We build coating cells for joinery shops and want our own spraying robot: a six-axis arm that rides on a floor track and carries a spray gun along doors, frames and 4.8 m mouldings. We'd make 60 a year. The carriage has to travel at least 4.8 m at 0.8 m/s or more, and come back to the same spot within 0.3 mm. The arm carries 7 kg on an ISO 9409-1-50-4-M6 flange and reaches at least 0.8 m from its own upright axis to the wrist centre. Work hangs close to the floor, so the face that the arm stands on can't be higher than 300 mm.

Parked, it must fit a strip 7 m by 0.9 m. Customers won't let us drill the floor, which can be 10 mm out of level. Their forklifts limit us to 900 kg. The air is full of water-thinned paint mist, never solvent. Nothing loose may drag over wet work, and leaking paint must stay out of the electrics. If the power fails, every axis stays where it is. You get a 200 V seven-axis controller in its own cabinet, air at 6 bar and paint at up to 10 bar.

We're a general machine shop with welding, and a foundry nearby casts for us. Sixty a year pays for patterns but not for moulds or dies. Our long mill takes 6.5 m in one clamping, but we can't grind or fold anything over 2 m.

## Design

**What the numbers ask for**

Three cases size the machine. Stretched out level with 7 kg, the arm loads its shoulder most. Starting and stopping the carriage loads the drive and the grip on the floor. Running into the end at full speed loads the buffers. I estimate the travelling mass at 100 kg.

**One tube instead of two rails on the floor**

Two separate rails would have to be set parallel on a floor that we can't drill. One closed tube carries both rails, so their parallelism is made in the shop. I take a 250 × 150 × 10 tube in S355, 6 m long. Its section of about 7,430 mm² makes 350 kg, which leaves room under 900 kg.

Flat bars are welded to the straightened tube and milled in one clamping as seats for rails and rack. Six C45 rails, 21 × 40 and just under 2 m long, suit the grinder. They are induction-hardened, because rollers run on them. Rails and racks are set and screwed down first; then the beam is drilled through them for spring pins.

Fourteen cross feet carry the beam on 28 levelling screws. The last foot stands at half pitch, so that both ends overhang by only 125 mm. The drive's peak of 1,000 N needs a friction of 1,000 / (740 × 9.81) = 0.14 under the pads.

**Keeping the arm low**

The cables need a chain. For 8 mm cables I take a bend radius of 65, about eight diameters, so the folded chain is 2 × 65 + 26 = 156 high. Under the beam it would give 156 + 150 + 25 = 331 mm before any clearance, which is over the limit. Beside the beam it fits, and the arm's seat comes to 262 mm. With the trough's floor 64 mm up, a bend of 100 would lift the seat to at least 317 mm even there.

The chain lies in a folded trough of four 1.5 m lengths. Its moving end passes 4 mm above the trough's walls.

**Rollers that live with mist**

Each corner of the carriage has three 40 mm cam followers: above, below and outside the rail. Eccentric studs take out the play, and felt wipers clean the rail ahead of them. In normal running the worst side roller sees about 1.5 kN: 600 Nm of shoulder torque and braking over 250 mm, shared by two, plus a quarter of the weight. J1's peak of 300 Nm over the 144 mm between edge rollers gives 2.1 kN on each of two, diagonally opposite.

**Driving 5.5 m**

A ball screw 28 mm at its root whirls at about 230 rpm over 5.8 m even with both ends clamped, which is 0.12 m/s with a 32 mm lead. A belt of this length is a spring whose stiffness changes along the way. A module 2 rack keeps the same stiffness everywhere.

A 750 W motor, a 10:1 gearbox and a 30-tooth pinion give π × 60 × 300 rpm = 0.94 m/s. Rated force is 500 N, so 100 kg accelerates at 5 m/s². A screw sets the mesh. Lost motion is 0.12 mm in the teeth plus 30 mm × 4 arcmin = 0.035 mm in the gearbox.

At full speed the carriage brings 0.5 × 100 × 0.94² = 44 J. Two buffers of 40 J stand at each end.

**Six joints with a way through the middle**

Hoses outside the arm would drag over wet work, so leads and hoses go inside. Motors therefore sit beside their axes and drive through belts. Strain-wave reducers are short and nearly free of backlash. J1, J4 and J6 have hollow ones. J2 and J3 are forks, with the reducer at one cheek and a hollow trunnion in a ball bearing at the other.

The links are 420 and 440 long, with offsets of 50 and 45. The wrist centre reaches 50 + 420 + √(440² + 45²) = 912 mm.

- J1 bears no weight on a level track. It has 100 Nm rated and 300 Nm peak.
- J2: 7 kg at the flange, 945 mm out, is 65 Nm. With the links and a payload centred ahead of the flange I estimate 173 Nm. A 600 W motor, a 32:40 belt and a 100:1 unit give 178 Nm, where the reducer sets the limit.
- J3 needs an estimated 75 Nm and has 1.27 × 80 × 0.8 = 81 Nm.
- J4 and J5 need about 11 Nm each with the wrist bent. They have 23 and 19 Nm.
- J6 has 11 Nm, enough for 7 kg held 160 mm off its axis. The gun, 0.65 kg at 255 mm, takes 1.6 Nm.

J5's and J6's motors lie in the forearm, and mitre gears take J6's drive round the wrist. This keeps both motors off the wrist.

**Castings, covers and bought parts**

The six links are sand-cast in A356, with 6 mm as the basic wall, 1.2° of draft and 2 mm of stock on machined faces. Patterns pay at sixty a year. Covers and the pinion's guard are printed in PA12 with a skin of mostly 2.5 mm, since a mould wouldn't pay. Closed-cell gaskets are squeezed from 1.5 to 1 mm. Carriage plates and roller blocks are milled; motor plates are laser-cut. Motors, reducers, belts, bearings, cable chain, valves, rotary union and gun are bought.

**Paint kept apart from current**

Paint has its own valve under the trough and its own coupling under the carriage. Inside the arm its hose has no joint and lies in a sleeve open at both ends, so a leak runs out under the carriage or at the wrist. Purge air keeps mist out of the arm's motor rooms. The last lengths of hose are pressed into grooves in the tool bar.

**Building and servicing it**

Weld and mill the beam, fit the feet, then rails, racks and trough. Build the carriage with its rollers and the pinion's guard, and roll it on from one end. Drop in the track drive as a unit and set the mesh. Bolt down the finished base, then add turret, upper arm, elbow, forearm, wrist and tool. Thread the harness through each link before its covers close. Later, belts are tensioned under the covers or, for J1, through plugged holes. A new J1 belt or harness means unbolting the base, as its hatch is underneath.

**Check against the brief**

- Travel: met. 6,000 − 2 × 85 − 310 = 5,520 mm between buffers, and 5,220 between the limit cams.
- Speed: met, 0.94 m/s.
- Return within 0.3 mm: to be tested. Teeth and gearbox account for 0.16 mm.
- Payload of 7 kg: to be tested, warm. By estimate J2 has only 3%, or 5 Nm, in hand at full stretch. J3's second brake will sit 420 mm out, and at a guessed 0.4 kg takes 0.4 × 9.81 × 0.42 = 1.6 Nm of that. J3 has 8%, or 6 Nm. Both loads must be worked out again from weighed links; if they pass the ratings, the links must be lighter or the drives stronger.
- Flange: met in its pattern, but the rotary union's fork stands 13 mm out of its middle, so any other tool needs a central hole over 18 mm wide. Reach: met, 912 mm.
- Arm's seat: met, 262 mm, or 272 over a 10 mm dip.
- Strip: met, 6.2 × 0.76 m with the carriage at its far end and the arm turned inwards along the beam.
- Mass: met by estimate, 740 kg.
- Floor out of level: met, with the beam set from the highest point. The screws can go 166 − 52 = 114 mm further down, for 10 needed.
- No drilling: to be tested. Driving needs a friction of 0.14 under the pads; a full-speed hit that squeezes the buffers by 25 mm averages 1.8 kN, which takes 0.25, and may shift the beam. If the pads slip in a hit, the buffers must be longer; if they slip in driving, the drive's peak must be cut.
- Mist: the arm is purged, but the track's drive isn't. Its motor and gearbox must be ordered sealed, which isn't specified yet. To be tested. Nothing here suits solvent paint.
- Nothing loose: met; only short bends of hose and earth lead lie free, at the wrist, the union and the gun.
- Paint away from electrics: missed. Its joints lie outside the electric housings, but in trough and chain the hose runs beside the cables. There too it must lie in a sleeve that drains outside the trough. The chain's combs and bend suit 8 mm, so the sleeve may be no thicker. A 6 × 4 hose inside it loses (6 / 4)⁴ = 5 times the pressure of the 8 × 6 one, and must still be checked for pressure at the gun. Still to be worked out are both sizes for the thickest paint, with enough room between them for a leak to run off, and the sleeve's upper end, as the coupling's inlet lies over the trough. A leak at the wrist can drip on the work, so the sleeve's end there needs a catch or a drain, which isn't designed yet.
- Power failure: missed. All seven motors have brakes, and J2's must hold 173 / (100 × 1.25) = 1.4 Nm. In the arm they act through belts, so a broken J2 belt lets it sink. J2 and J3 each need a second brake on the reducer's side of the belt, which a spring closes when its current stops, and a switch on the belt that cuts this current if the belt breaks. They must hold 173 / 100 = 1.7 Nm and 75 / 80 = 0.9 Nm, and take deeper covers. A broken belt can let J4, J5 or J6 sink too; whether they need the same must be settled as well. How the second brakes sit on the input shafts, what takes up their torque and how the switch feels the belt are still to be worked out, and the controller's brake supply must still be checked for at least two more coils.
- Supplies: motors are for 200 V and the air valve for 10 bar. Paint valve, coupling, union and fittings are for 16 bar; the hoses, the gun and the plugs' air couplings are still to be proved.
- Sixty a year without dies, and the 2 m limit: met, with sand castings and printed covers, ground rails of 1,999.8 mm and folded troughs of 1.5 m.

Other weak spots stay open. J2's and J3's end pads take only a quarter of full speed, so the controller must slow them first; whether it has safe limits for this must be asked. J1 twists its shortest lead 170° over an estimated 487 mm, or 350° a metre against a rating of 360, so the harness is a wearing part. That length must be measured on the first arm, and the leads' slack bow in the base lengthened if it falls short. The rack is open, and only the cell's fence guards it. As people teach the robot inside that fence, a printed guard under the carriage closes the pinion in. Without it, the way to the teeth would be 12 mm high over the rack and 42 over the beam. With it, 2 and 4 mm are left, or 7 mm under the block that meets the buffers, on the pinion's far side.

The model that follows has neither the sleeve in trough and chain nor the second brakes with their switches, and both hold up its release. Then J2's and J3's belts are to be cut under load, with the arm in a slack sling and nobody beneath it, and the paint hose made to leak on purpose, with the 200 V off, to see where the paint goes.

design.py (build123d, millimetres) builds the pieces and their assembly, and ends with product, the parts list, where each made piece names the folder of its shop programs. Its other words: bodies: what moves as one, the first standing still; joins: how the copies of a body hold; joints: a tree, each at 0 in the pose drawn; stops: copies that meet at the end of a range; couples: gears, screws, belts and cables; cables: drawn only; order: each copy with the way it comes from, and how far; show: about six seconds of the product at work; yearly: how many are made in a year; spec: the ratings, loads, sizes and flows of such a product; drives: what moves each axis; tools: tool points with their payload. Part 1 of 6:

FILE: design.py
"""Six-axis 7 kg arm with a spray gun, on a single-beam floor track."""

import math
from collections import defaultdict, namedtuple
from functools import cache

from build123d import *


X, Y, Z = Vector(1, 0, 0), Vector(0, 1, 0), Vector(0, 0, 1)
UP = (Align.CENTER, Align.CENTER, Align.MIN)
DOWN = (Align.CENTER, Align.CENTER, Align.MAX)


def aim(point, way, x_dir=None):
    """A place at point whose z axis looks along way."""
    return Plane(point, x_dir or (Y if abs(way.X) > 0.5 else X), way).location


def ring(at, circle, count, z=0, phase=0.5):
    """Places on a bolt circle; phase is the first one's angle in pitches."""
    return [at * Rot(0, 0, 360 * (k + phase) / count) * Pos(circle / 2, 0, z) for k in range(count)]


def spots(at, points, z=0):
    return [at * Pos(x, y, z) for x, y in points]


def corners(x, y):
    return [(x, y), (-x, y), (-x, -y), (x, -y)]


def flank(y, points):
    """Places at (x, z) on a link's side, looking outward."""
    return [aim((x, y, z), Y if y > 0 else -Y) for x, z in points]


def lifted(places, z):
    return [at * Pos(0, 0, z) for at in places]


# ---------------------------------------------------------------- shop standards
PITCH = {3: 0.5, 4: 0.7, 5: 0.8, 6: 1, 8: 1.25, 10: 1.5, 12: 1.75, 20: 2.5}
TAP_DRILL = {3: 2.5, 4: 3.3, 5: 4.2, 6: 5, 8: 6.8, 10: 8.5, 12: 10.2, 20: 17.5}
CLEAR = {3: 3.4, 4: 4.5, 5: 5.5, 6: 6.6, 8: 9, 10: 11, 12: 13.5}
HEAD = {3: 5.5, 4: 7, 5: 8.5, 6: 10, 8: 13, 10: 16, 12: 18}  # ISO 4762
KEY = {3: 2.5, 4: 3, 5: 4, 6: 5, 8: 6, 10: 8, 12: 10}
COUNTERBORE = {3: 6.2, 4: 7.6, 5: 9.5, 6: 11, 8: 14, 10: 17, 12: 19}
BUTTON = {3: (5.7, 1.65), 4: (7.6, 2.2), 5: (9.5, 2.75), 6: (10.5, 3.3), 8: (14, 4.4)}  # ISO 7380
SINK = 2.24  # ISO 10642 head, in diameters
PARALLEL_KEY = {8: (3, 1.2), 10: (3, 1.2), 14: (5, 2), 19: (6, 2.5), 20: (6, 2.5), 22: (6, 2.5)}  # DIN 6885 by the shaft: width, height above it
KEY_ROOM = 0.3  # over a key's back
DRILL_POINT = 140
LEAD_IN = 0.5
PRESS = 0.02
JOURNAL = 0.005  # k5, ground
TIGHT = {14: 0.035, 24: 0.045, 28: 0.045, 29: 0.05, 35: 0.05}  # ground seats that hold by friction alone
FLOAT = 0.5  # end play of a fork's second bearing
SLIP = 0.04
TENSION = 1.5  # slot travel each way
DRAFT = 1.2
STOCK = 2  # machining stock on castings
WALL = 6
SKIN = 2.5  # cover walls
SEAM_WIDTH, SEAM_DEPTH = 2, 1
FOAM, GASKET = 1.5, 1  # closed-cell gaskets, as cut and as squeezed
COVER_GRIP = {3: 10, 4: 7}  # cover left under a screw head
SHEET = 2

# ---------------------------------------------------------------- pose
CARRIAGE_Y = 2720
J1_ANGLE, J2_ANGLE, J3_ANGLE, J5_ANGLE = 134, 27, 1, 21

# ---------------------------------------------------------------- track
BEAM_LENGTH, BEAM_WIDTH, BEAM_HEIGHT, BEAM_WALL, BEAM_CORNER = 6000, 250, 150, 10, 15
BEAM_BOTTOM = 45
BEAM_TOP = BEAM_BOTTOM + BEAM_HEIGHT
FOOT_FIRST, FOOT_PITCH = 125, 460
FOOT_YS = [FOOT_FIRST + FOOT_PITCH * k for k in (*range(13), 12.5)]
FOOT_THICK, FOOT_BOTTOM, FOOT_LAND, FOOT_SHOULDER = 50, 15, 42, 76
FOOT_NOTCH = BEAM_WIDTH + 4  # the tube's width strays by 1.5
FOOT_SLOPE = [(170, FOOT_SHOULDER), (198, 68), (220, 54), (220, FOOT_LAND)]
FOOT_BOLTS, FOOT_SUNK = [(-80, 0), (80, 0)], 11
LEVEL_X, LEVEL_HEIGHT, PAD_D, PAD_THICK = 240, 166, 60, 8
# Flat bars are welded to the straightened tube, and milled in one clamping to seats for the rails and the racks
RAIL_SEAT, RACK_SEAT, RACK_SHOULDER = (35, 4), (25, 6), (7, 3)  # width, height as milled
RAIL_LENGTH, RAIL_WIDTH, RAIL_HEIGHT, RAIL_GAP = 2000, 21, 40, 0.2
RAIL_Z = BEAM_TOP - BEAM_CORNER - RAIL_HEIGHT / 2
RAIL_BACK = BEAM_WIDTH / 2 + RAIL_SEAT[1]
RAIL_FACE = RAIL_BACK + RAIL_WIDTH
RAIL_ROW, EDGE_ROLLER_Z = -9, RAIL_Z + 10  # screws and pins lie under the edge rollers' path
RAIL_HOLES = [(240 * k, RAIL_ROW) for k in range(-4, 5)]
RAIL_HOLE = (10, 15)  # hole and counterbore leave 1 each way, for the growth in hardening and for setting
RAIL_PINS = [(s * (RAIL_HOLES[-1][0] + 22), RAIL_ROW) for s in (-1, 1)]
TRACK_PIN = (6, 30)  # spring pins; the beam is drilled for them through rails and racks that are already set and screwed down
RAILS = [aim((s * RAIL_BACK, RAIL_LENGTH * (k + 0.5), RAIL_Z), s * X, s * Y) for s in (-1, 1) for k in range(3)]
MODULE, RACK_TEETH, RACK_DEPTH, RACK_HEIGHT = 2, 159, 24, 24
BACKLASH = 0.12  # taken off the pinion alone
RACK_LENGTH = RACK_TEETH * math.pi * MODULE
RACK_X, RACK_START = -37, 3  # pitch line
RACK_SHORT = 0.3  # at each end, so that a joint can be set to pitch
RACK_HOLES, RACK_HOLE = [(-13, 125 + 250 * k) for k in range(4)], (7, 11)
RACK_PINS = [(RACK_HOLES[0][0], y) for y in (60, 940)]
RACKS = [Pos(RACK_X, RACK_START + RACK_LENGTH * k, BEAM_TOP + RACK_SEAT[1]) for k in range(6)]
STOP_X, STOP_WIDTH, STOP_THICK, STOP_HEIGHT = 71, 90, 25, 30
STOP_HOLES = [(-34, 0), (0, 0), (34, 0)]
STOPS = [Pos(STOP_X, STOP_THICK / 2, BEAM_TOP), Pos(STOP_X, BEAM_LENGTH - STOP_THICK / 2, BEAM_TOP) * Rot(0, 0, 180)]
BUFFER_D, BUFFER_LENGTH, BUFFER_STUD = 30, 50, 12
BUFFERS = [aim((x, STOP_THICK / 2, 16), Y) for x in (-17, 17)]
CAM_SIZE, CAM_X, CAM_HOLES = (20, 180, 5), 90, [(0, -70), (0, 70)]
CAM_LEAD = 150  # the switch trips so far before the buffers; delay and brake take about 100 from full speed
TROUGH_X, TROUGH_WIDTH, TROUGH_HEIGHT, TROUGH_Z = 360, 215, 128, 64
TROUGH_START, TROUGH_LENGTH = -130, 1500
TROUGHS = ["Feed trough", "Near trough", "Anchor trough", "Far trough"]
TROUGH_YS = [TROUGH_START + TROUGH_LENGTH * k for k in range(len(TROUGHS))]
SPLICE_SIZE, SPLICE_HOLES = (150, 60, 5), corners(60, 15)
BRACKET_LEG, BRACKET_WALL, BRACKET_FROM, BRACKET_TO = 35, 5, 130, 490
BEARER_SIZE = (TROUGH_WIDTH, 40, 20)
BRACKET_TOP = TROUGH_Z - BEARER_SIZE[2]
BRACKET_AT = aim((0, FOOT_THICK / 2, BRACKET_TOP), Y)
BRACKET_FEET = [FOOT_YS[k] for k in (0, 2, 3, 5, 6, 9, 10, 12)]
BRACKET_BOLTS = [aim((x, FOOT_THICK / 2, 26), Y) for x in (150, 205)]
BEARER_OFFSET = (FOOT_THICK + BEARER_SIZE[1]) / 2
BEARER_YS = [TROUGH_START + 50, *(y + BEARER_OFFSET for y in BRACKET_FEET)]
BEARER_UPPER, BEARER_LOWER = [(-78, 0), (78, 0)], [(-60, 0), (60, 0)]
DUCT_WIDTH, DUCT_HEIGHT, DUCT_LEAD, DUCTS = TROUGH_WIDTH - 2 * SHEET, 68, 15, 2
DUCT_TOP = TROUGH_Z + 74
LIP_WIDTH, LIP_FROM, LIP_LENGTH, LIP_ANGLE, LIP_RELIEF = 170, TROUGH_LENGTH - 12, 90, 22, 4
DUCT_SCREW_YS, DUCT_SCREW_Z = (480, 1280), TROUGH_Z + 36
DUCT_NUTS = [aim((s * (DUCT_WIDTH / 2 - SHEET), y + DUCT_LEAD, DUCT_TOP - DUCT_SCREW_Z), -s * X) for s in (-1, 1) for y in DUCT_SCREW_YS]
CLINCH_HOLE, CLINCH_SHANK, CLINCH_HEIGHT = 5.4, 1.4, 2  # self-clinching nut M4
PAINT_VALVE_AT, PAINT_GROMMET_Y = (64, 260), 330  # under the trough, so that no joint of the paint's lies by the socket
GROMMETS = {"Trough": (28, 22, SHEET), "Sleeve": (9, 6, 12)}  # hole, eye, wall

# ---------------------------------------------------------------- carriage
PLATE_WIDTH, PLATE_LENGTH, PLATE_THICK, SEAT_Z = 424, 320, 25, 262
UNDER_Z = SEAT_Z - PLATE_THICK
SIDE_TO, SIDE_FAR = 492, 335
SPARE_HOLES = [*((-179, s * y) for y in (70, 90) for s in (-1, 1)), (-65, -111), (-65, -139)]  # M6, for the user's fittings
TONGUE_FROM, TONGUE_TO = -72, 258  # the plate runs on behind the arm to carry the drive
ROLLER_D, ROLLER_WIDTH, STUD_D, STUD_LENGTH, STUD_COLLAR = 40, 20, 18, 36, 1.5
BLOCK_X, BLOCK_Y, BLOCK_WIDTH, BLOCK_THICK, BLOCK_BOTTOM = RAIL_FACE + 1, 125, 56, 22, 97
BLOCK_FLANGE, BLOCK_FLANGE_THICK = 56, 15
LEDGE_Z, LEDGE_REACH, LEDGE_LENGTH, LEDGE_ROOT, EDGE_ROLLER_Y = EDGE_ROLLER_Z + ROLLER_WIDTH / 2 + STUD_COLLAR, 40, 45, 8.5, -53
BLOCK_BOLTS = [(BLOCK_X + 28 + x, y) for x, y in corners(16, 14)]
STUDS = [aim((BLOCK_X, 0, RAIL_Z + s * (RAIL_HEIGHT + ROLLER_D) / 2), -X) for s in (1, -1)]
STUDS.append(aim((RAIL_FACE + ROLLER_D / 2, EDGE_ROLLER_Y, LEDGE_Z), -Z))
WIPER_FROM, WIPER_HEIGHT, FELT = BEAM_WIDTH / 2 + 3, 66, 4
WIPER_HOLES = [(BLOCK_X + 12, RAIL_Z + z) for z in (-13, 13)]
TIE_FROM, TIE_TO, TIE_WIDTH, TIE_THICK = BLOCK_X - 9, 246, BLOCK_WIDTH, 10  # the roller blocks bear on the ties alone
TIE_BOLTS = [(232, -14), (232, 14)]
STRIKER_SIZE, STRIKER_YS, STRIKER_BOLTS = (86, 20, 35), (-110, 200), [(-14, 0), (14, 0)]
STRIKE = STOP_THICK + BUFFER_LENGTH + STRIKER_SIZE[1] / 2
TRACK_ENDS = (STRIKE - STRIKER_YS[0], BEAM_LENGTH - STRIKE - STRIKER_YS[1])
PINION_TEETH, FELT_TEETH = 30, 18
PINION_X, DRIVE_Y = RACK_X + MODULE * PINION_TEETH / 2, 185
PINION_Z, PINION_FACE, PINION_HUB = BEAM_TOP + 5, 25, 44
FELT_AT = (RACK_X + MODULE * FELT_TEETH / 2, -70)
CHANNEL_DEPTH, CHANNEL_WIDTH = 12, 92  # the cables' way under the plates
STRAP_XS, STRAP_SIZE, STRAP_HOLES = (-120, 45, 135, 228), (16, 120), [(0, -53), (0, 53)]
STRAP_SCREWS = [aim((x, y, UNDER_Z), -Z) for x in STRAP_XS for _, y in STRAP_HOLES]
PAINT_RISER, PAINT_RISER_D, PAINT_BRANCH = (-92, -74), 24, 20  # the paint comes up under the arm's base, apart from its plug
DRIVE_Z, DRIVE_HOLE = UNDER_Z + 11, 84
DRIVE_AT = Pos(PINION_X, DRIVE_Y, DRIVE_Z)
DRIVE_PLATE, DRIVE_SLOTS = (96, 128, 6), corners(28, 54)
MESH_SCREW = aim((TONGUE_FROM, DRIVE_Y, DRIVE_Z + DRIVE_PLATE[2] / 2), -X)  # the gearbox plate is set against it
MESH_WALL = PINION_X - DRIVE_PLATE[0] / 2 - TENSION - 0.5 - TONGUE_FROM
NIP_XS, NIP_YS, NIP_GAP, NIP_HOLE = (-58, 32, 24), (115, 188, 255), 2, 72  # the pinion's guard; beside the striker it narrows, to pass the end stop
NIP_SCREWS = [aim((PINION_X + x, DRIVE_Y + y, UNDER_Z), -Z) for x, y in corners(14, 54)]
GEARBOX, GEARBOX_HEIGHT, GEARBOX_AXIS, GEARBOX_INLET, GEARBOX_PILOT, GEARBOX_CIRCLE = 90, 113, 68, 110, 80, 100
GEARBOX_SHAFT, GEARBOX_SHOULDER, GEARBOX_NOSE = 22, 12, 48
END_WASHER = (28, 9, 3)  # DIN 440 M8
HOOD_FROM, HOOD_TO = 255, 481
HOOD_LINE = [(-104, 68, 0), (-24, 68, 22), (225, 292, 60), (328, 292, 50), (328, 0, 0)]  # y, height, radius
HOOD_RIM = 12
HOOD_BAR, HOOD_BAR_Y, HOOD_BOLTS, HOOD_SCREW_YS = (12, 400, 12), 112, [(0, y) for y in (-165, 0, 165)], (-185, 185)
HOOD_BARS = [Pos(x, HOOD_BAR_Y, SEAT_Z) for x in (HOOD_FROM + SHEET + HOOD_BAR[0] / 2, HOOD_TO - SHEET - HOOD_BAR[0] / 2)]
RISER_AT, RISER_D = (430, -34), 36
JUNCTION_AT, JUNCTION_SIZE, JUNCTION_BOLTS = (431, 95), (64, 110, 56), [(0, -62), (0, 62)]
PUMP_AT, PUMP_D, PUMP_HEIGHT, PUMP_BOLTS = (431, 260), 64, 150, [(0, -40), (0, 40)]
SWITCH_AT, SWITCH_SIZE, SWITCH_BOLTS = (CAM_X, -73), (26, 50, 35), [(0, -17), (0, 17)]
CAMS = [Pos(CAM_X, end + SWITCH_AT[1] + s * (CAM_LEAD - CAM_SIZE[1] / 2), BEAM_TOP) for end, s in zip(TRACK_ENDS, (1, -1))]  # they damp the switch across a gap of 2
VALVE_AT, VALVE_SIZE, VALVE_BOLTS = (350, -75), (60, 36, 35), [(-20, -11), (20, 11)]
COUPLING_AT, COUPLING_SIZE, COUPLING_BOLTS = (234, -78), (40, 28, 22), [(-12, -8), (12, 8)]
CHAIN_X, CHAIN_WIDTH, CHAIN_HEIGHT, CHAIN_BEND, CHAIN_LINK = TROUGH_X, TROUGH_WIDTH - 2 * SHEET - 3, 26, 65, 40  # a bend of 8 cable diameters lifts the moving end clear above the trough
CHAIN_LOW = TROUGH_Z + SHEET + CHAIN_HEIGHT / 2
CHAIN_HIGH = CHAIN_LOW + 2 * CHAIN_BEND
CHAIN_FIXED_Y, CHAIN_MOVING_Y, CHAIN_BOLTS = 2975, 85, [(-34, 0), (34, 0)]
CHAIN_BEND_Y, CHAIN_END_WIDTH = 4360, 190  # the end brackets lie inside the links' side plates
CHAIN_BAYS, CHAIN_BAY_WIDTH, CHAIN_COMB = (-65, 0, 65), 52, 8
CHAIN_BAY_HEIGHT, CHAIN_BAND, CHAIN_SKID = 13, 10, 4
FEED_SIZE = (170, 60, 56)
TOW_SIZE = (100, 20, UNDER_Z - CHAIN_HIGH - CHAIN_HEIGHT / 2)
Lug = namedtuple("Lug", "reach barrel washer wire")
LUGS = {5: Lug(16, 4.5, 0.6, 2.5), 3: Lug(11, 3.5, 0.4, 1)}  # ring terminals and their toothed washers, by the screw
TROUGH_EARTH = Pos(TROUGH_X, BEARER_YS[1], TROUGH_Z + SHEET) * Rot(0, 0, -90)
PLATE_EARTH = Pos(456, -16, SEAT_Z) * Rot(0, 0, 90)
LUG = 4  # mounting feet of bought boxes

# ---------------------------------------------------------------- bought drive units
Servo = namedtuple("Servo", "watts frame length flange pilot circle screw shaft nose grams")
SERVO_150 = Servo(150, 40, 88, 5, 30, 46, 4, 8, 17, 650)
SERVO_400 = Servo(400, 60, 105, 6, 50, 70, 5, 14, 23, 1500)
SERVO_600 = Servo(600, 60, 130, 6, 50, 70, 5, 14, 23, 2000)
SERVO_750 = Servo(750, 80, 145, 8, 70, 90, 6, 19, 35, 3000)
STATOR_END, BRAKE_END, SOCKET_AT = 0.55, 0.77, 0.86  # shares of a servo's length
Plug = namedtuple("Plug", "d height outlet reach")  # outlet: the lead's height above the encoder's end
END_PLUGS, PLUG_NOSE = {SERVO_150: Plug(18, 11, 3.6, 12), SERVO_600: Plug(20, 27, 21, 16)}, (14, 6)  # these motors have their socket in the end, toward a window
MOTOR_RISER, MOTOR_RISER_D = (PINION_X + GEARBOX_INLET + SOCKET_AT * SERVO_750.length, DRIVE_Y), 22
TRACK_SADDLE = aim((MOTOR_RISER[0], 84, UNDER_Z), -Z)
# The case is held by screws at angles on its circle, the output hub by count screws and a dowel; seat is the depth of a blind, keyed input bore
Reducer = namedtuple("Reducer", "size ratio d height circle screw screw_length angles hub hub_circle hub_screw count bore eye seat grams")
J1_GEAR = Reducer(32, 80, 120, 57, 108, 5, 55, range(15, 360, 30), 94, 68, 6, 12, 35, 43, 0, 3100)
J2_GEAR = Reducer(32, 100, 112, 57, 100, 5, 55, range(15, 360, 30), 86, 68, 6, 12, 20, 30, 29, 2800)
J3_GEAR = Reducer(25, 80, 85, 40, 75, 4, 35, range(15, 360, 30), 64, 48, 6, 8, 20, 30, 19, 1300)
J4_GEAR = Reducer(25, 50, 85, 40, 75, 4, 35, range(0, 360, 45), 64, 42, 4, 8, 28, 34, 0, 1200)
J5_GEAR = Reducer(17, 50, 62, 30, 54, 3, 25, range(45, 330, 30), 45, 33, 4, 6, 10, 18, 11, 520)
J6_GEAR = Reducer(20, 30, 70, 34, 62, 3, 30, (30, 60, 120, 150, 210, 240, 300, 330), 52, 42, 4, 8, 14, 22, 0, 750)
HUB_RISE, SEAL_WIDTH, WAVE_SUNK = 7, 4, 3
CASE_THREAD = 2.2  # how far a case screw goes into its casting, in diameters
INPUT_SCREW = {20: 5, 10: 3}  # by the bore
Pulley = namedtuple("Pulley", "pitch teeth bore width screw screw_length flanged")  # one of each pair is plain, so that the belt slides on
PULLEY_24, PULLEY_24_PLAIN = Pulley(3, 24, SERVO_150.shaft, 11, 3, 4, True), Pulley(3, 24, J5_GEAR.bore, 11, 3, 3, False)
PULLEY_36, PULLEY_44 = Pulley(3, 36, SERVO_150.shaft, 11, 3, 4, False), Pulley(3, 44, J4_GEAR.bore, 11, 3, 4, True)
PULLEY_32, PULLEY_32_PLAIN = Pulley(5, 32, SERVO_400.shaft, 15, 5, 8, True), Pulley(5, 32, J3_GEAR.bore, 15, 5, 8, False)
PULLEY_40, PULLEY_40_LARGE = Pulley(5, 40, J2_GEAR.bore, 15, 5, 8, False), Pulley(5, 40, J1_GEAR.bore, 15, 5, 8, False)
BELT_LINE, BELT_BACK = {3: 0.38, 5: 0.57}, {3: 1.2, 5: 1.7}  # HTD
BELT_WIDTH = {11: 9, 15: 12}  # by the pulley's width
FLAT, FLAT_ANGLES = 0.5, (0, 90)  # hollow shafts and the mitre gears are too thin for a key, and take two set screws
KEY_LENGTH = {8: 8, 10: 8, 14: 12, 19: 25, 20: 12}  # by the shaft
MotorPlate = namedtuple("MotorPlate", "length width thick corner slots screw window")
LARGE_PLATE = MotorPlate(90, 66, 5, 10, corners(37.5, 18), 4, (65, 63))
J1_PLATE = MotorPlate(66, 92, 5, 10, corners(18, 39), 5, LARGE_PLATE.window)
SMALL_PLATE = MotorPlate(68, 42, 4, 6, corners(27, 12), 3, (45, 43))
Bearing = namedtuple("Bearing", "name bore d width")
B6802, B6806 = Bearing(6802, 15, 24, 5), Bearing(6806, 30, 42, 7)
B6807, B6808 = Bearing(6807, 35, 47, 7), Bearing(6808, 40, 52, 7)

# ---------------------------------------------------------------- arm: axes
J1_X = 48
SHOULDER = (50, 345)
UPPER_ARM, ELBOW_OFFSET, FOREARM, FLANGE_X = 420, 45, 440, 83
# Output faces of the reducers, each along its own axis
J1_FACE, J2_FACE, J3_FACE, J4_FACE, J5_FACE, J6_FACE = 166, 63, 53, 106, 45, 74
PILOT_DEPTH, RUNNING_GAP = 2, 1
RANGES = {"J1": (-170, 170), "J2": (-80, 135), "J3": (-215, 68)}  # each from the link before; 2 past J3's ends the forearm would lie on the upper arm
# Hard stops: a pin runs in a groove of the other link, and meets a polyurethane pad OVERRUN degrees past the range
# J1 leaves no room for pads in its groove: its pin pushes a dog, whose foot lies between two pads in a pocket below
# J1's pads take the stretched arm at full speed; J2's and J3's have room only for peak torque and a quarter of the speed, to which the controller's safe limits slow them near the ends
Stop = namedtuple("Stop", "radius angle pin length groove pad arc")  # the pin's place and size, the groove's depth, a pad's thickness and its length in degrees
HARD_STOPS = {"J1": Stop(74, 0, 14, 26, 7, 25, 54), "J2": Stop(45, 210, 20, 45, 15.5, 15, 46), "J3": Stop(39, -45, 14, 26, 7, 8, 18)}
OVERRUN, GROOVE_PLAY, DOG_FOOT = 0.5, 0.5, 15  # the foot's half length, in degrees
# Each reducer's back faces a closed grease room of this depth, which is filled through an M5 plug
GREASE_ROOM, FILLER_PLUG = {"J1": 5, "J2": 6, "J3": 4.5}, (5, 8)
INPUT_SEALS, INPUT_SEAL_WIDTH, GREASE_HOLE = {"J1": (38, 52), "J4": (30, 62)}, 7, (3, 26)  # shaft and bore; J4 is filled through its output: diameter, radius
# At an axis's zero a gauge pin passes from the cheek into the link; on J1, J4 and J6 a gauge with two pins goes into both links
ZERO_PIN, ZERO_DEPTH, ZERO_AT, WRIST_ZERO_AT, J1_ZERO_ANGLE = 4 + SLIP / 2, 6, (18, 31), (-23, 23), 20
GAUGE_PLUG_HEAD, GAUGE_PLUG_STEM = (7, 2), 4.5  # after zeroing, plugs under the covers shut the cheeks' holes and keep the purge air in

# ---------------------------------------------------------------- arm: base
BASE_TOP = J1_FACE - PILOT_DEPTH - RUNNING_GAP
DRUM_R = 91
SOLE_BACK, SOLE_FRONT, SOLE_HALF, SOLE_THICK = -190, 94, 113, 16
WING_HALF, WING_BACK, WING_LOW, WING_CREST, WING_EDGE = 89, -182, 110, -45, 6
SPINE_HALF, SPINE_BACK = 63, -200
BASE_BOLTS = [(x, y) for x in (-165, 68) for y in (-101, 101)]
BASE_PINS = [(-45, -101), (-125, 101)]
DECK_Z, DECK_THICK, DECK_HOLE = 50, 10, (-183, 18, 50)
J1_MOTOR_X = -125
DECK_SLOT, KEY_HOLE = 6, 11  # the J1 belt is tensioned from above, through plugged holes
BASE_FLOOR, PAINT_INLET = GROMMETS["Sleeve"][2], (PAINT_RISER[0] - J1_X, PAINT_RISER[1])
GUARD_POSTS = [(-167, -30), (-167, 30), (-50, -42), (-50, 42)]  # cast on under the deck; the first two carry the leads' saddle too
GUARD_Z, GUARD_THICK, GUARD_ENDS, GUARD_WIDTH, GUARD_HOLE = 22.5, 3, (-173, 38), 98, 32
HATCH_X, HATCH_SIZE, HATCH_LAP, HATCH_DEPTH, LID_THICK = -62, (226, 110), 12, 4.5, 3
LID_SCREWS = [(HATCH_X + x, y) for x in (-95, 0, 95) for y in (-60, 60)]
BOX_DEPTH, BOX_HALF, BOX_SPLIT = 60, 60, 45
BOX_SEAMS = (12, 24, 52)
BOX_SCREWS = [(y, z) for y in (-53, 53) for z in (68, 150)]
CONNECTOR_SCREWS = [(-50, 26), (50, 26)]
REAR_WINDOWS = [(27, 76, 22), (106, 88, 84)]  # middle, width, height
BASE_EARTH = aim((SPINE_BACK, -50.5, 115), -X, -Z)
PLUG_X, PLUG_SIZE, PLUG_WINDOW = SPINE_BACK - 26, (43, 93, 45), (51, 116)  # modular size 16B
BOARD_SIZE, BOARD_HOLES, BOARD_Z, BOARD_POST = (70, 50, 1.6), corners(30, 20), 106, 12
BOARD_PLUGS = [(8 * k - 21, -19) for k in range(6)]  # one for each encoder
PURGE_SWITCH, PURGE_SWITCH_SIZE = aim((SKIN - BOX_HALF, 110, 38), X), (26, 14)  # in the rear box's far wall
CELL_AT, CELL_PEGS, CELL_PEG = (-26, 6), [(2.75, 6), (49.23, -6)], 2.64  # Keystone 2460 holder for one AA cell

# ---------------------------------------------------------------- arm: turret
TURRET_LINE = [(*SHOULDER, 63), (-88, 245, 16), (-90, 190, 14), (40, 192, 16)]  # x, z, radius
TURRET_WEB, TURRET_RIM, TURRET_COVER = 72, 92, 15
TURRET_SCREWS = [(91, 382), (16, 388), (-32, 330), (-79, 270), (-94, 186), (9, 184), (77, 264)]
SKIRT_R, SKIRT_TOP_R, SKIRT_TOP = 88, 78, 205
TURRET_FLOOR, TURRET_DECK, TURRET_BROW = 178, 248, 55
TURRET_ROOM = (-80, 43)
NOTCH_X, NOTCH_LINE = -87, [(-52, 165), (52, 165), (30, 196, 60), (14, 240, 10), (-14, 240, 10), (-30, 196, 60)]
J2_MOTOR, TURRET_WINDOW, PLUG_HOLE = (-41, 226), (15.5, 217, 53, 58), 32
DECK_HEIGHT, DECK_CROWN = 19, 400
DECK_LINE = [(-102, 0, 0), (TURRET_BROW - 1, 0, 0), (TURRET_BROW - 1, 4, 0), (25, DECK_HEIGHT, 70), (-76, DECK_HEIGHT, 70), (-102, 7, 8)]
DECK_SCREWS = [(x, y) for x in (-94, 49) for y in (-38, 38)]
TRUNNION_D, TRUNNION_THICK, TRUNNION_PILOT, TRUNNION_CIRCLE, TRUNNION_BORE = 60, 4, 44, 52, 32

# ---------------------------------------------------------------- arm: upper arm
ARM_LINE = [(0, 0, 60), (0, UPPER_ARM, 48)]
ARM_BOSS_R, ARM_EDGE = 62, 10
ARM_WEB, ARM_RIM, ARM_COVER = 62, 72, 17
ARM_LEAN = math.asin((ARM_LINE[0][2] - ARM_LINE[1][2]) / UPPER_ARM)
PAD_Z, PAD_CORNER = 168, 30
PAD_X = (ARM_LINE[0][2] - PAD_CORNER - PAD_Z * math.sin(ARM_LEAN)) / math.cos(ARM_LEAN)
PAD_LINE = [ARM_LINE[1], (-PAD_X, PAD_Z, PAD_CORNER), (0, 180, 52), (PAD_X, PAD_Z, PAD_CORNER)]
ARM_SCREWS = [(s * x, z) for x, z in ((45.5, 263), (48, 168)) for s in (-1, 1)]
ARM_STUDS = [(-40, 365), (40, 365), (0, UPPER_ARM + 38.5)]  # the cover's elbow end hooks under their heads as it slides toward the shoulder
STUD_SHOULDER, STUD_HEAD, HOOK_SLIDE = (5.5, 4), (8.5, 2.4), 9  # DIN 923 M4
CROTCH_TOP, CROTCH_TIP, CHEEK_EDGE = 280, 236, 4
J3_MOTOR, ARM_WINDOW = (0, 195), (0, 185, 50, 76)

# ---------------------------------------------------------------- arm: elbow (x, half width, bottom, top, corner)
ELBOW_BACK, ELBOW_FRONT = -55, J4_FACE - PILOT_DEPTH - RUNNING_GAP
NECK_HALF, NECK_HIGH, NECK_CORNER = 50, 52, 30
ELBOW_ROWS = [(ELBOW_BACK - STOCK, 50, -35, 75, 10), (-22, 50, -44, 92, 10), (0, 50, -44, 100, 11), (18, 50, -44, 104, 12), (40, 50, -39, 105, 16), (66, 50, -33, 103, 20),
              (92, NECK_HALF, ELBOW_OFFSET - NECK_HIGH, 99, 28), (ELBOW_FRONT + STOCK, NECK_HALF, ELBOW_OFFSET - NECK_HIGH, ELBOW_OFFSET + NECK_HIGH, NECK_CORNER)]
CAP_ROWS = [(-80, 48, -12, 64, 10), (ELBOW_BACK - 5, 50, -35.5, 74.5, 10), (ELBOW_BACK - GASKET, 50, -35.5, 76, 10)]
ELBOW_BOSS_R, ELBOW_WALL_X, ELBOW_THROAT = 51, 57, 58
ELBOW_WINDOW = (21.5, 86, 95)  # middle, width, height
CAP_SCREWS, CAP_GRIP = [(-26, -30), (26, -30), (-12, 68), (12, 68)], 4
J4_MOTOR_X, J4_MOTOR = 38.5, (-18.7, -8.7)
J4_POSTS, POST_D, POST_X = [(-35, 28), (-35, 57)], 11, J4_MOTOR_X + SMALL_PLATE.thick  # cast on
POST_TOPS = [aim((POST_X, y, z), -X) for y, z in J4_POSTS]

# ---------------------------------------------------------------- arm: forearm and wrist
FOREARM_BACK = J4_FACE - PILOT_DEPTH
NECK_ROWS = [(FOREARM_BACK - STOCK, NECK_HALF, -NECK_HIGH, NECK_HIGH, NECK_CORNER), (135, NECK_HALF, -52, 52, 26), (176, NECK_HALF, -51, 51, 12), (215, 48, -48, 48, 8)]
FOREARM_LINE = [(FOREARM, 0, 43), (360, 0, 49), (188, 37, 13), (188, -37, 13), (360, 0, 49)]
FOREARM_SIDE, FOREARM_STEP, FOREARM_COVER, FORK_X = 51, 175, 21, 360
FOREARM_RAMPS = [(FOREARM_STEP, 5), (212, FOREARM_COVER + 1), (330, FOREARM_COVER + 1), (490, FOREARM_COVER - 0.5)]
FOREARM_SEAMS = (245, 365)
FOREARM_SCREWS = [(477, 0), *((x, s * z) for x, z in ((429, 38), (354, 43.5), (279, 44), (204, 44)) for s in (-1, 1))]
FOREARM_SEAT, FOREARM_ROOM, ACCESS_D = 116, (44, 39), 56
J5_MOTOR, J6_MOTOR = (288.5, 0), (225.5, 0)
HAND_HOLE = (SMALL_PLATE.window[0], 62)  # opposite each motor, for its plug
FOREARM_EARTH = aim((340, -FOREARM_SIDE, 24), -Y, -X)
WRIST_R, NOSE_R, NOSE_X = 40, 39, J6_FACE - 2
WRIST_ROOM, NOSE_ROOM = 36, 28
GUIDE_X, GUIDE_WIDTH, GUIDE_SOCKET, HORN_X, HORN_R, HORN_GAP = 3, 14, 6, -8, 16.5, 7.5
WRIST_EARTH = aim((GUIDE_X, 0, 33), -X, -Z)
CARTRIDGE_D, CARTRIDGE_THICK, CARTRIDGE_PILOT, CARTRIDGE_CIRCLE = 55, 3, 33, 46
MITRE_TEETH, MITRE_R, MITRE_SMALL, MITRE_BACK, MITRE_HUB, MITRE_BORE = 25, 12.5, 0.72, 23, 20, 14  # module 1
MITRE_SCREWS = [Rot(0, 0, angle) * aim((MITRE_HUB / 2, 0, MITRE_BACK - 4), X) for angle in FLAT_ANGLES]
FLANGE_D, FLANGE_CIRCLE, FLANGE_PIN, FLANGE_RECESS = 63, 50, 6, (31.5, 6)  # ISO 9409-1-50-4-M6
TUBE_END_X = 68
HOSE_TUBE = (9, 0.3, TUBE_END_X - GUIDE_X + GUIDE_SOCKET)  # diameter, wall, length
TUBE_SEAL_WIDTH = 3  # a seal in J6's hollow input runs on the hose tube, and closes the wrist's grease room
ZERO_HOLES = {
    "Base": Rot(0, 0, J1_ZERO_ANGLE) * aim((SKIRT_R, 0, J1_FACE - 12), X), "Turret": Rot(0, 0, J1_ZERO_ANGLE) * aim((SKIRT_R, 0, J1_FACE + 4), X),
    "Elbow": aim((J4_FACE - 10, 0, ELBOW_OFFSET - NECK_HIGH), -Z), "Forearm": aim((J4_FACE + 4, 0, -NECK_HIGH), -Z),
    "Wrist": aim((33, 0, -NOSE_R), -Z),
}
# The grease fillers' mouths and depths; the wrist's serves J5, J6 and the mitre gears
FILLERS = {
    "Base": (aim((0, DRUM_R - 2, J1_FACE - J1_GEAR.height - GREASE_ROOM["J1"]), Y), 46),
    "Upper arm": (aim((ARM_BOSS_R, J2_FACE - J2_GEAR.height - GREASE_ROOM["J2"], 0), X), 24),
    "Elbow": (aim((0, J3_FACE - J3_GEAR.height - GREASE_ROOM["J3"], -ELBOW_BOSS_R), -Z), 23),
    "Forearm": (aim(((J4_FACE + FOREARM_SEAT) / 2, 0, NECK_HIGH), Z), 28),
    "Wrist": (aim((14, 0, -NOSE_R), -Z), 30),
}

# ---------------------------------------------------------------- tool
ADAPTER_D, ADAPTER_LENGTH, ADAPTER_RECESS, ADAPTER_FLOOR, ADAPTER_GRIP = 86, 44, 3, 26, 22
UNION_X, UNION_D, UNION_FLAT, UNION_END = 92, 28, 13, FLANGE_X + ADAPTER_LENGTH
SPINDLE_D, SPINDLE_FLATS, SPINDLE_HEAD, FORK_FROM = 18, (9, 4), 6, 62  # the flats' width across and length
FITTING_FLATS, FITTING_LENGTH, FITTING_THREAD, HOSE_BORE = 7, 12, 4, 2.5
UNION_INLETS = [aim((UNION_X, y, 0), -X) for y in (-5, 5)]  # paint, air
UNION_OUTLETS = flank(-UNION_FLAT, [(UNION_END - 4.5, 0), (UNION_END - 13.5, 0)])
UNION_SCREW, HOSE_WINDOW = aim((-ADAPTER_D / 2, 0, ADAPTER_RECESS + 20), -X), 16  # in the adapter's far side
BAR_THICK, BAR_WIDTH, BAR_ANGLE, BAR_FOOT, BAR_HEAD = 20, 50, 52, 34, (56, 22)
BAR_X = FLANGE_X + ADAPTER_FLOOR
BAR_KNEE = BAR_X + 8
BAR_BOLTS, BAR_SUNK = [-22, 22], 6.5
GUN_Z, GUN_BODY = 255, 60
GUN_SEAT = GUN_Z - GUN_BODY / 2
GUN_X = BAR_KNEE + (GUN_SEAT - BAR_HEAD[1] / 2) / math.tan(math.radians(BAR_ANGLE))
GUN_STEPS = [(48, 36), (40, GUN_BODY), (42, 44), (28, 40), (30, 6), (18, 12)]  # from the rear cap to the nozzle
GUN_BOLTS = [(-20, 0), (20, 0)]
BAR_THREADS = [([aim((BAR_X, 0, z), -X) for z in BAR_BOLTS], 6, 12), (spots(Pos(GUN_X, 0, GUN_SEAT), GUN_BOLTS), 5, 10)]
GUN_PORTS, GUN_EARTH = [aim((x, -14.5, -GUN_BODY / 2), -Z) for x in (8, -8)], aim((20, 5 - GUN_BODY / 2, -12), -Y, -Z)
BAR_LINE = Pos(BAR_KNEE, -BAR_THICK / 2) * Rot(0, -BAR_ANGLE, 0)  # x runs up the middle of the bar's far side
HOSE_D, GROOVE_FROM = 4, 50
BAR_GROOVES = {"paint": (0, HOSE_D, 220), "air": (8, HOSE_D, 235), "earth": (-8, 3, 250)}  # lane, diameter, end; hoses and lead are pressed in


# ---------------------------------------------------------------- turned pieces: (diameter, length) outside and inside, from z = 0 up
def tight(bore):
    return bore + TIGHT[bore]


def input_shaft(gear, reach, pulley):
    """It slips into the wave generator over a key and is drawn home by a screw through its middle; the pulley ends reach outside the output face."""
    fit = gear.bore - SLIP / 2
    return Turned([(fit, gear.seat), (gear.bore + 3, reach - pulley.width + WAVE_SUNK), (fit, pulley.width - 1.5)], [(CLEAR[INPUT_SCREW[gear.bore]], 0)])


def pilot_ring(gear, cheek):
    """It goes through a fork's cheek into the eye of the reducer's output, and centres it."""
    return Turned([(gear.eye + 4, 2), (gear.eye + 2 * PRESS, cheek), (gear.eye - SLIP / 2, WAVE_SUNK - 0.5)], [(gear.eye - 4, 0)])


Turned = namedtuple("Turned", "outside inside sealed", defaults=[None])  # a seal's lip runs on the sealed step, which begins with a ramp and is hardened under the seal
J1_PULLEY_Z = DECK_Z - SERVO_400.nose
J1_SHAFT = Turned([(J1_GEAR.bore - SLIP, DECK_Z - J1_PULLEY_Z), (B6807.bore + JOURNAL, B6807.width), (INPUT_SEALS["J1"][0], J1_FACE - J1_GEAR.height + 0.5 - DECK_Z - B6807.width), (tight(J1_GEAR.bore), 25)], [(30.5, 0)], 2)
J2_SHAFT = input_shaft(J2_GEAR, TURRET_WEB + SERVO_600.nose - J2_FACE, PULLEY_40)
J3_SHAFT = input_shaft(J3_GEAR, ARM_WEB + SERVO_400.nose - J3_FACE, PULLEY_32_PLAIN)
J4_PULLEY_X = J4_MOTOR_X + SERVO_150.nose - PULLEY_44.width
J4_SHAFT = Turned([(J4_GEAR.bore - SLIP, PULLEY_44.width), (INPUT_SEALS["J4"][0], J4_FACE - J4_GEAR.height + 0.5 - J4_PULLEY_X - PULLEY_44.width), (tight(J4_GEAR.bore), 20)], [(24.4, 0)], 1)
J5_SHAFT = input_shaft(J5_GEAR, FOREARM_SIDE + SERVO_150.nose - J5_FACE, PULLEY_24_PLAIN)
MITRE_NOSE = 10
J6_SHAFT = Turned([(MITRE_BORE - SLIP, MITRE_BACK - MITRE_NOSE), (17, J6_FACE - J6_GEAR.height + 0.5 - MITRE_BACK), (tight(J6_GEAR.bore), 15)], [(10, 0)])
CARTRIDGE_OUT = FOREARM_SIDE + CARTRIDGE_THICK
MITRE_SPACER = Turned([(17.5, 6)], [(B6802.bore + 0.2, 0)])
MITRE_SHAFT = Turned([(MITRE_BORE - SLIP, MITRE_BACK - MITRE_NOSE), (B6802.bore + PRESS / 2, CARTRIDGE_OUT - MITRE_BACK), (17.5, SERVO_150.nose - PULLEY_24.width - CARTRIDGE_THICK), (PULLEY_24_PLAIN.bore - SLIP, PULLEY_24.width)], [])
TRUNNION = Turned([(TRUNNION_D, TRUNNION_THICK), (TRUNNION_PILOT - SLIP, TURRET_WEB - J2_FACE + RUNNING_GAP - FLOAT), (B6808.bore + JOURNAL, B6808.width + 1 + FLOAT)], [(TRUNNION_BORE, 0)])
CARTRIDGE_IN = MITRE_BACK + MITRE_SPACER.outside[0][1]
CARTRIDGE = Turned([(CARTRIDGE_D, CARTRIDGE_THICK), (CARTRIDGE_PILOT - SLIP, FOREARM_SIDE - J5_FACE + RUNNING_GAP - FLOAT), (B6806.bore + JOURNAL, J5_FACE - RUNNING_GAP + FLOAT - CARTRIDGE_IN)],
                   [(B6802.d + SLIP / 2, B6802.width), (21, CARTRIDGE_OUT - CARTRIDGE_IN - 2 * B6802.width), (B6802.d + SLIP / 2, 0)])
PILOT_RING, WRIST_PILOT_RING = pilot_ring(J2_GEAR, TURRET_WEB - J2_FACE), pilot_ring(J5_GEAR, FOREARM_SIDE - J5_FACE)
J1_TUBE_SEAT, J4_TUBE_SEAT, J1_TUBE_END, J4_TUBE_END = 29, 24, J1_PULLEY_Z - 1, J4_PULLEY_X - 2
J1_TUBE = Turned([(28.5, J1_FACE - J1_TUBE_END), (tight(J1_TUBE_SEAT), TURRET_FLOOR - J1_FACE), (34, 3)], [(25, 0)])
J4_TUBE = Turned([(23.4, J4_FACE - J4_TUBE_END), (tight(J4_TUBE_SEAT), FOREARM_SEAT - J4_FACE), (27, 2), (24, 40)], [(21, 0)])
PINION_HEIGHT = DRIVE_Z + DRIVE_PLATE[2] - GEARBOX_SHOULDER - PINION_Z
PINION_RECESS = PINION_HEIGHT - (GEARBOX_NOSE - GEARBOX_SHOULDER) - 0.5  # the end washer bears on the pinion, clear of the shaft
PINION = Turned([(MODULE * (PINION_TEETH + 2), PINION_FACE), (PINION_HUB, PINION_HEIGHT - PINION_FACE)], [(END_WASHER[0] + 2, PINION_RECESS), (GEARBOX_SHAFT, 0)])
FLANGE_SPIGOT = 2.5
FLANGE = Turned([(J6_GEAR.eye - SLIP, FLANGE_SPIGOT), (FLANGE_D - SLIP, FLANGE_X - J6_FACE)], [(SPINDLE_D + 0.5, FLANGE_SPIGOT + FLANGE_X - FLANGE_RECESS[1] - J6_FACE), (FLANGE_RECESS[0], 0)])
ZERO_HOLES["Tool flange"] = aim((0, -FLANGE_D / 2, FLANGE_SPIGOT + 4), -Y)
ADAPTER = Turned([(ADAPTER_D, ADAPTER_RECESS + ADAPTER_LENGTH)], [(FLANGE_D, ADAPTER_RECESS), (UNION_D, 0)])
FORK_NECK, FORK_FLOOR = J6_FACE - FLANGE_SPIGOT - FORK_FROM, UNION_X - FITTING_LENGTH - 1 - FORK_FROM
UNION_FORK = Turned([(J6_GEAR.bore - 1, FORK_NECK), (SPINDLE_D, UNION_X + SPINDLE_FLATS[1] - FORK_FROM - FORK_NECK)], [(HOSE_TUBE[0] + 0.1, TUBE_END_X - FORK_FROM), (11, 5), (14.5, 0)])

# ---------------------------------------------------------------- harness: each lead's diameter, and its lane at each place on the way
SLEEVE_D, BOND_D = GROMMETS["Sleeve"][1], 2
LEADS = {"track": 8, "J1": 8, "J2": 8, "J3": 8, "J4": 6.5, "J5": 6.5, "J6": 6.5, "air": HOSE_D, "paint": SLEEVE_D}
LANES = {
    "Track": {"track": 0},
    "Base": {"J5": -19, "J2": -11, "air": -4, "J6": 2, "J4": 9.5, "J3": 18},
    "Hollow": {"J2": (-6.4, 4), "J3": (-6, -4.5), "J6": (1.3, -7.4), "J5": (6.3, -2.8), "paint": (5.7, 3.5), "J4": (0.7, 7.5), "air": (0, 0)},
    "Turret": {"J2": -22, "J4": -14, "paint": -7, "air": -1, "J5": 5, "J3": 13, "J6": 21},
    "Upper arm": {"J4": -14, "paint": -6, "air": 0, "J5": 6.5, "J6": 14.5},
    "Elbow": {"J4": (-9, 4), "paint": (-2, 3), "air": (-2, 9), "J5": (5, 2), "J6": (5, 9)},
    "Forearm": {"J5": (-3.5, 2.5), "J6": (3.5, 2.5), "paint": (-2.5, -4.5), "air": (3.5, -4.5)},
}
CLAMP_LENGTH, CLAMP_VENTS = 8, [(0, 7.8, 4), (-7.8, -2.5, 3), (7.8, -2.5, 3)]  # the purge air passes the forearm's clamp here
EYES = {"paint": (-3, 0, SLEEVE_D), "air": (3.5, 0, HOSE_D), "wrist": (0.5, 5, BOND_D), "gun": (0.5, -5, BOND_D)}  # y, z and diameter in the forearm's grommet
SADDLE_SIZE, SADDLE_LENGTHS = (12, 12), {"Track": 28, "Base": 70, "Turret": 70, "Upper arm": 56}
BASE_SADDLE, TURRET_SADDLE, ARM_SADDLE = aim((GUARD_POSTS[0][0], 0, GUARD_Z), -Z, Y), aim((18, -TURRET_WEB - 1, 268), -Y), aim((0, -ARM_WEB - 1, 256), -Y)
# In the chain and under the carriage: diameter, lane in the chain, lane under the plate
FEEDS = {"track": (8, -70, 48), "J1": (8, -58, 39), "J2": (8, -46, 30.5), "J3": (8, -18, 22), "J4": (8, -6, 13.5), "J5": (8, 6, 5), "J6": (8, 18, -3.5),
         "purge": (8, 44, -12), "air": (8, 54, -20.5), "paint": (8, PAINT_VALVE_AT[0], -29.5), "signals": (7, 77, -24)}


# ================================================================ features, used inside BuildPart
def holes(places, d, depth):
    with Locations(*places):
        Cylinder(d / 2, depth, align=DOWN, mode=Mode.SUBTRACT)


def spun(points):
    """A solid of revolution about z through (radius, z)."""
    with BuildPart() as solid:
        with BuildSketch(Plane.XZ):
            with BuildLine():
                Polyline(*points, close=True)
            make_face()
        revolve(axis=Axis.Z)
    return solid.part


def sink(places, points):
    tool = spun(points)
    with Locations(*places):
        add(tool, mode=Mode.SUBTRACT)


def tapped(places, d, depth):
    """Blind threads, drilled three pitches deeper."""
    core, floor = TAP_DRILL[d] / 2, depth + 3 * PITCH[d]
    point = core / math.tan(math.radians(DRILL_POINT / 2))
    sink(places, [(0, 0), (d / 2, 0), (d / 2, -depth), (core, -depth), (core, -floor), (0, -floor - point)])


def pin_holes(places, d, depth):
    """Blind reamed holes that end in the drill's point."""
    sink(places, [(0, 0), (d / 2, 0), (d / 2, -depth), (0, -depth - d / 2 / math.tan(math.radians(DRILL_POINT / 2)))])


def counterbored(places, d, sunk, depth, sizes=None):
    slim, wide = (size / 2 for size in sizes or (CLEAR[d], COUNTERBORE[d]))
    sink(places, [(0, 0), (wide, 0), (wide, -sunk), (slim, -sunk), (slim, -depth), (0, -depth)])


def countersunk(places, d, depth):
    wide, slim = SINK * d / 2, CLEAR[d] / 2
    sink(places, [(0, 0), (wide, 0), (slim, slim - wide), (slim, -depth), (0, -depth)])


def seat(at, d, depth):
    """A bored seat with its lead-in."""
    sink([at], [(0, 0), (d / 2 + LEAD_IN, 0), (d / 2, -LEAD_IN), (d / 2, -depth), (0, -depth)])

def block(x0, x1, y0, y1, z0, z1, mode=Mode.ADD):
    with Locations(((x0 + x1) / 2, (y0 + y1) / 2, (z0 + z1) / 2)):
        Box(abs(x1 - x0), abs(y1 - y0), abs(z1 - z0), mode=mode)


def keyway(bore, z0, z1):
    """A hub's keyway, on +x."""
    width, rise = PARALLEL_KEY[bore]
    block(0, bore / 2 + rise + KEY_ROOM, -width / 2, width / 2, z0, z1, Mode.SUBTRACT)


def parallel_key(d, middle, length, mode=Mode.ADD):
    """A round-ended key on the +x side of a shaft, or its seat."""
    width, rise = PARALLEL_KEY[d]
    with BuildSketch(Plane.YZ.offset(d / 2 + rise)) as sketch:
        with Locations((0, middle)):
            SlotOverall(length, width, rotation=90)
    extrude(sketch.sketch, width, dir=-X, mode=mode)


def face_off(at, size=1200):
    """Takes away all that stands above a machined face."""
    with Locations(at):
        Box(size, size, 50, align=UP, mode=Mode.SUBTRACT)


def across(sketch, y0, y1, mode=Mode.ADD, taper=0):
    """Extrudes an (x, z) sketch from y0 to y1."""
    face = (Plane.XZ.offset(-y0) * sketch).face()
    way = Y if y1 > y0 else -Y
    extrude(face if face.normal_at().dot(way) > 0 else -face, abs(y1 - y0), dir=way, taper=taper, mode=mode)


def along(sketch, x0, x1, mode=Mode.ADD):
    """Extrudes a (y, z) sketch from x0 to x1."""
    extrude(Plane.YZ.offset(x0) * sketch, x1 - x0, dir=X, mode=mode)


def upright(sketch, z0, z1, mode=Mode.ADD, taper=0):
    extrude(Plane.XY.offset(z0) * sketch, z1 - z0, dir=Z, taper=taper, mode=mode)


# ================================================================ sketches
def oblong(x, y, width, height, corner):
    with BuildSketch() as sketch:
        with Locations((x, y)):
            RectangleRounded(width, height, corner)
    return sketch.sketch


def disc(x, y, d):
    with BuildSketch() as sketch:
        with Locations((x, y)):
            Circle(d / 2)
    return sketch.sketch


def figure(points):
    """A polygon through (x, y) or (x, y, corner radius)."""
    with BuildSketch() as sketch:
        with BuildLine():
            Polyline(*(p[:2] for p in points), close=True)
        make_face()
        for x, y, *radius in points:
            if any(radius):
                fillet(sketch.vertices().sort_by_distance((x, y, 0))[0], radius[0])
    return sketch.sketch


def wrap(circles, grow=0.0):
    """The outline that a band takes round circles (x, y, radius), listed anticlockwise."""
    pairs = list(zip(circles, [*circles[1:], circles[0]]))
    normals = [math.atan2(b[1] - a[1], b[0] - a[0]) - math.acos((a[2] - b[2]) / math.dist(a[:2], b[:2])) for a, b in pairs]

    def on(circle, angle):
        return circle[0] + (circle[2] + grow) * math.cos(angle), circle[1] + (circle[2] + grow) * math.sin(angle)

    with BuildSketch() as sketch:
        with BuildLine():
            for k, (a, b) in enumerate(pairs):
                sweep = (normals[k] - normals[k - 1]) % math.tau
                CenterArc(a[:2], a[2] + grow, math.degrees(normals[k - 1]), math.degrees(sweep))
                Line(on(a, normals[k]), on(b, normals[k]))
        make_face()
    return sketch.sketch


def drawn_in(y):
    """How far the draft has drawn an outline in at y from the parting."""
    return -abs(y) * math.tan(math.radians(DRAFT))


def bay(circles, grow, screws, boss):
    """The room inside a rim, which leaves a boss at each screw."""
    with BuildSketch() as sketch:
        add(wrap(circles, grow))
        with Locations(*screws):
            Circle(boss, mode=Mode.SUBTRACT)
    return sketch.sketch


def lofted(rows, wall=0):
    """A body along x through rows (x, half width, bottom, top, corner), drafted from y = 0; with wall, the room inside."""
    sections = []
    for x, half, bottom, top, corner in rows:
        half, bottom, top, corner = half - wall, bottom + wall, top - wall, max(corner - wall, 3)
        fall = 1.5 * drawn_in(half)
        line = [(0, bottom), (half, bottom - fall, corner), (half, top + fall, corner), (0, top), (-half, top + fall, corner), (-half, bottom - fall, corner)]
        sections.append((Plane.YZ.offset(x) * figure(line)).face())
    with BuildPart() as body:
        loft(sections, ruled=True)
    return body.part


def channel(width, height):
    """The section of a sheet folded to a U, its floor on y = 0."""
    out, inner = width / 2, width / 2 - SHEET
    return figure([(-out, height), (-out, 0, 2 * SHEET), (out, 0, 2 * SHEET), (out, height), (inner, height), (inner, SHEET, SHEET), (-inner, SHEET, SHEET), (-inner, height)])


def spur(teeth):
    """A 20 degree involute wheel with a tooth on +x."""
    pitch, pressure = MODULE * teeth / 2, math.radians(20)
    base, root, tip = pitch * math.cos(pressure), pitch - 1.25 * MODULE, pitch + MODULE

    def flank_point(tooth, side, r):
        roll = math.acos(min(base / r, 1))
        half = (math.pi * MODULE / 2 - BACKLASH) / (2 * pitch) + math.tan(pressure) - pressure - math.tan(roll) + roll
        angle = math.tau * tooth / teeth + side * half
        return r * math.cos(angle), r * math.sin(angle)

    with BuildSketch() as sketch:
        with BuildLine():
            for k in range(teeth):
                for side in (-1, 1):
                    Line(flank_point(k, side, root), flank_point(k, side, base))
                    ThreePointArc(*(flank_point(k, side, r) for r in (base, pitch, tip)))
                RadiusArc(flank_point(k, -1, tip), flank_point(k, 1, tip), -tip)
                RadiusArc(flank_point(k, 1, root), flank_point(k + 1, -1, root), -root)
        make_face()
    return sketch.sketch


def length_of(shape):
    return sum(length for _, length in shape.outside)


def stepped(steps, total, inside=False, sealed=None):
    """(radius, z) along steps, with a chamfer at both ends; the last step runs to the end."""
    points, z = [], 0
    for k, (d, length) in enumerate(steps):
        end = total if k == len(steps) - 1 else z + length
        points += [(d / 2 - 0.6, z), (d / 2, z + 1.5), (d / 2, end)] if k == sealed else [(d / 2, z), (d / 2, end)]
        z = end
    size = 0.3 if inside else LEAD_IN
    edge = size if inside else -size
    first, last = points[0][0], points[-1][0]
    return [(first + edge, 0), (first, size), *points[1:-1], (last, total - size), (last + edge, total)]


def turned(shape):
    total = length_of(shape)
    bore = stepped(shape.inside, total, inside=True) if shape.inside else [(0, 0), (0, total)]
    return spun(stepped(shape.outside, total, sealed=shape.sealed) + bore[::-1])


def flat_of(shape, step):
    """The set screw's flat on a step: its x, and from z to z."""
    d, length = shape.outside[step]
    start = sum(length for _, length in shape.outside[:step])
    return round(d) / 2 - FLAT, start + (2 if step else 0), start + length - (0 if step else 2)


def keyseat_of(shape, step):
    """The key on a step: the shaft's size, and the key's middle and length."""
    d, length = shape.outside[step]
    return round(d), sum(length for _, length in shape.outside[:step]) + length / 2, KEY_LENGTH[round(d)]


def shaft(shape, flatted=(), keyed=()):
    with BuildPart() as piece:
        add(turned(shape))
        for step in flatted:
            x, start, end = flat_of(shape, step)
            with Locations(*(Rot(0, 0, angle) for angle in FLAT_ANGLES)):
                with Locations((x + 1, 0, start)):
                    Box(2, x, end - start, align=UP, mode=Mode.SUBTRACT)
        for step in keyed:
            parallel_key(*keyseat_of(shape, step), Mode.SUBTRACT)
    return piece.part


# ================================================================ track
def beam_threads():
    """The tapped holes for feet, rails, racks, stops and cams, with their sizes."""
    feet = [aim((0, y, BEAM_BOTTOM), -Z) for y in FOOT_YS]
    patterns = [(feet, FOOT_BOLTS, 10), (lifted(RAILS, -RAIL_SEAT[1]), RAIL_HOLES, 8), (lifted(RACKS, -RACK_SEAT[1]), RACK_HOLES, 6), (STOPS, STOP_HOLES, 8), (CAMS, CAM_HOLES, 4)]
    return [([p for at in where for p in spots(at, pattern)], d) for where, pattern, d in patterns]


def beam_pins():
    return [p for where, pattern, (_, rise) in ((RAILS, RAIL_PINS, RAIL_SEAT), (RACKS, RACK_PINS, RACK_SEAT)) for at in where for p in spots(at, pattern, -rise)]


@cache
def make_beam():
    middle = BEAM_BOTTOM + BEAM_HEIGHT / 2
    with BuildPart() as beam:
        across(oblong(0, middle, BEAM_WIDTH, BEAM_HEIGHT, BEAM_CORNER), 0, BEAM_LENGTH)
        across(oblong(0, middle, BEAM_WIDTH - 2 * BEAM_WALL, BEAM_HEIGHT - 2 * BEAM_WALL, BEAM_CORNER - BEAM_WALL), 0, BEAM_LENGTH, Mode.SUBTRACT)
        for mouths, d in beam_threads():
            holes(mouths, d, BEAM_WALL + 1)
        holes(beam_pins(), TRACK_PIN[0], BEAM_WALL + 1)
    return beam.part


def rail_seat_holes():
    return [(spots(Pos(), RAIL_HOLES), CLEAR[8]), (spots(Pos(), RAIL_PINS), TRACK_PIN[0])]


@cache
def make_rail_seat():
    with BuildPart() as bar:
        Box(RAIL_LENGTH, *RAIL_SEAT, align=DOWN)
        for mouths, d in rail_seat_holes():
            holes(mouths, d, RAIL_SEAT[1])
    return bar.part


def rack_seat_holes():
    return [([p for y in (0, RACK_LENGTH) for p in spots(Pos(0, y), pattern)], d) for pattern, d in ((RACK_HOLES, CLEAR[6]), (RACK_PINS, TRACK_PIN[0]))]


@cache
def make_rack_seat():
    """It carries two racks, whose backs lie against its shoulder."""
    (width, height), (ledge, rise), back = RACK_SEAT, RACK_SHOULDER, MODULE - RACK_DEPTH
    with BuildPart() as bar:
        block(back - ledge, back - ledge + width, 0, 2 * RACK_LENGTH, -height, rise)
        block(back, back + width, 0, 2 * RACK_LENGTH, 0, rise, Mode.SUBTRACT)
        for mouths, d in rack_seat_holes():
            holes(mouths, d, height)
    return bar.part
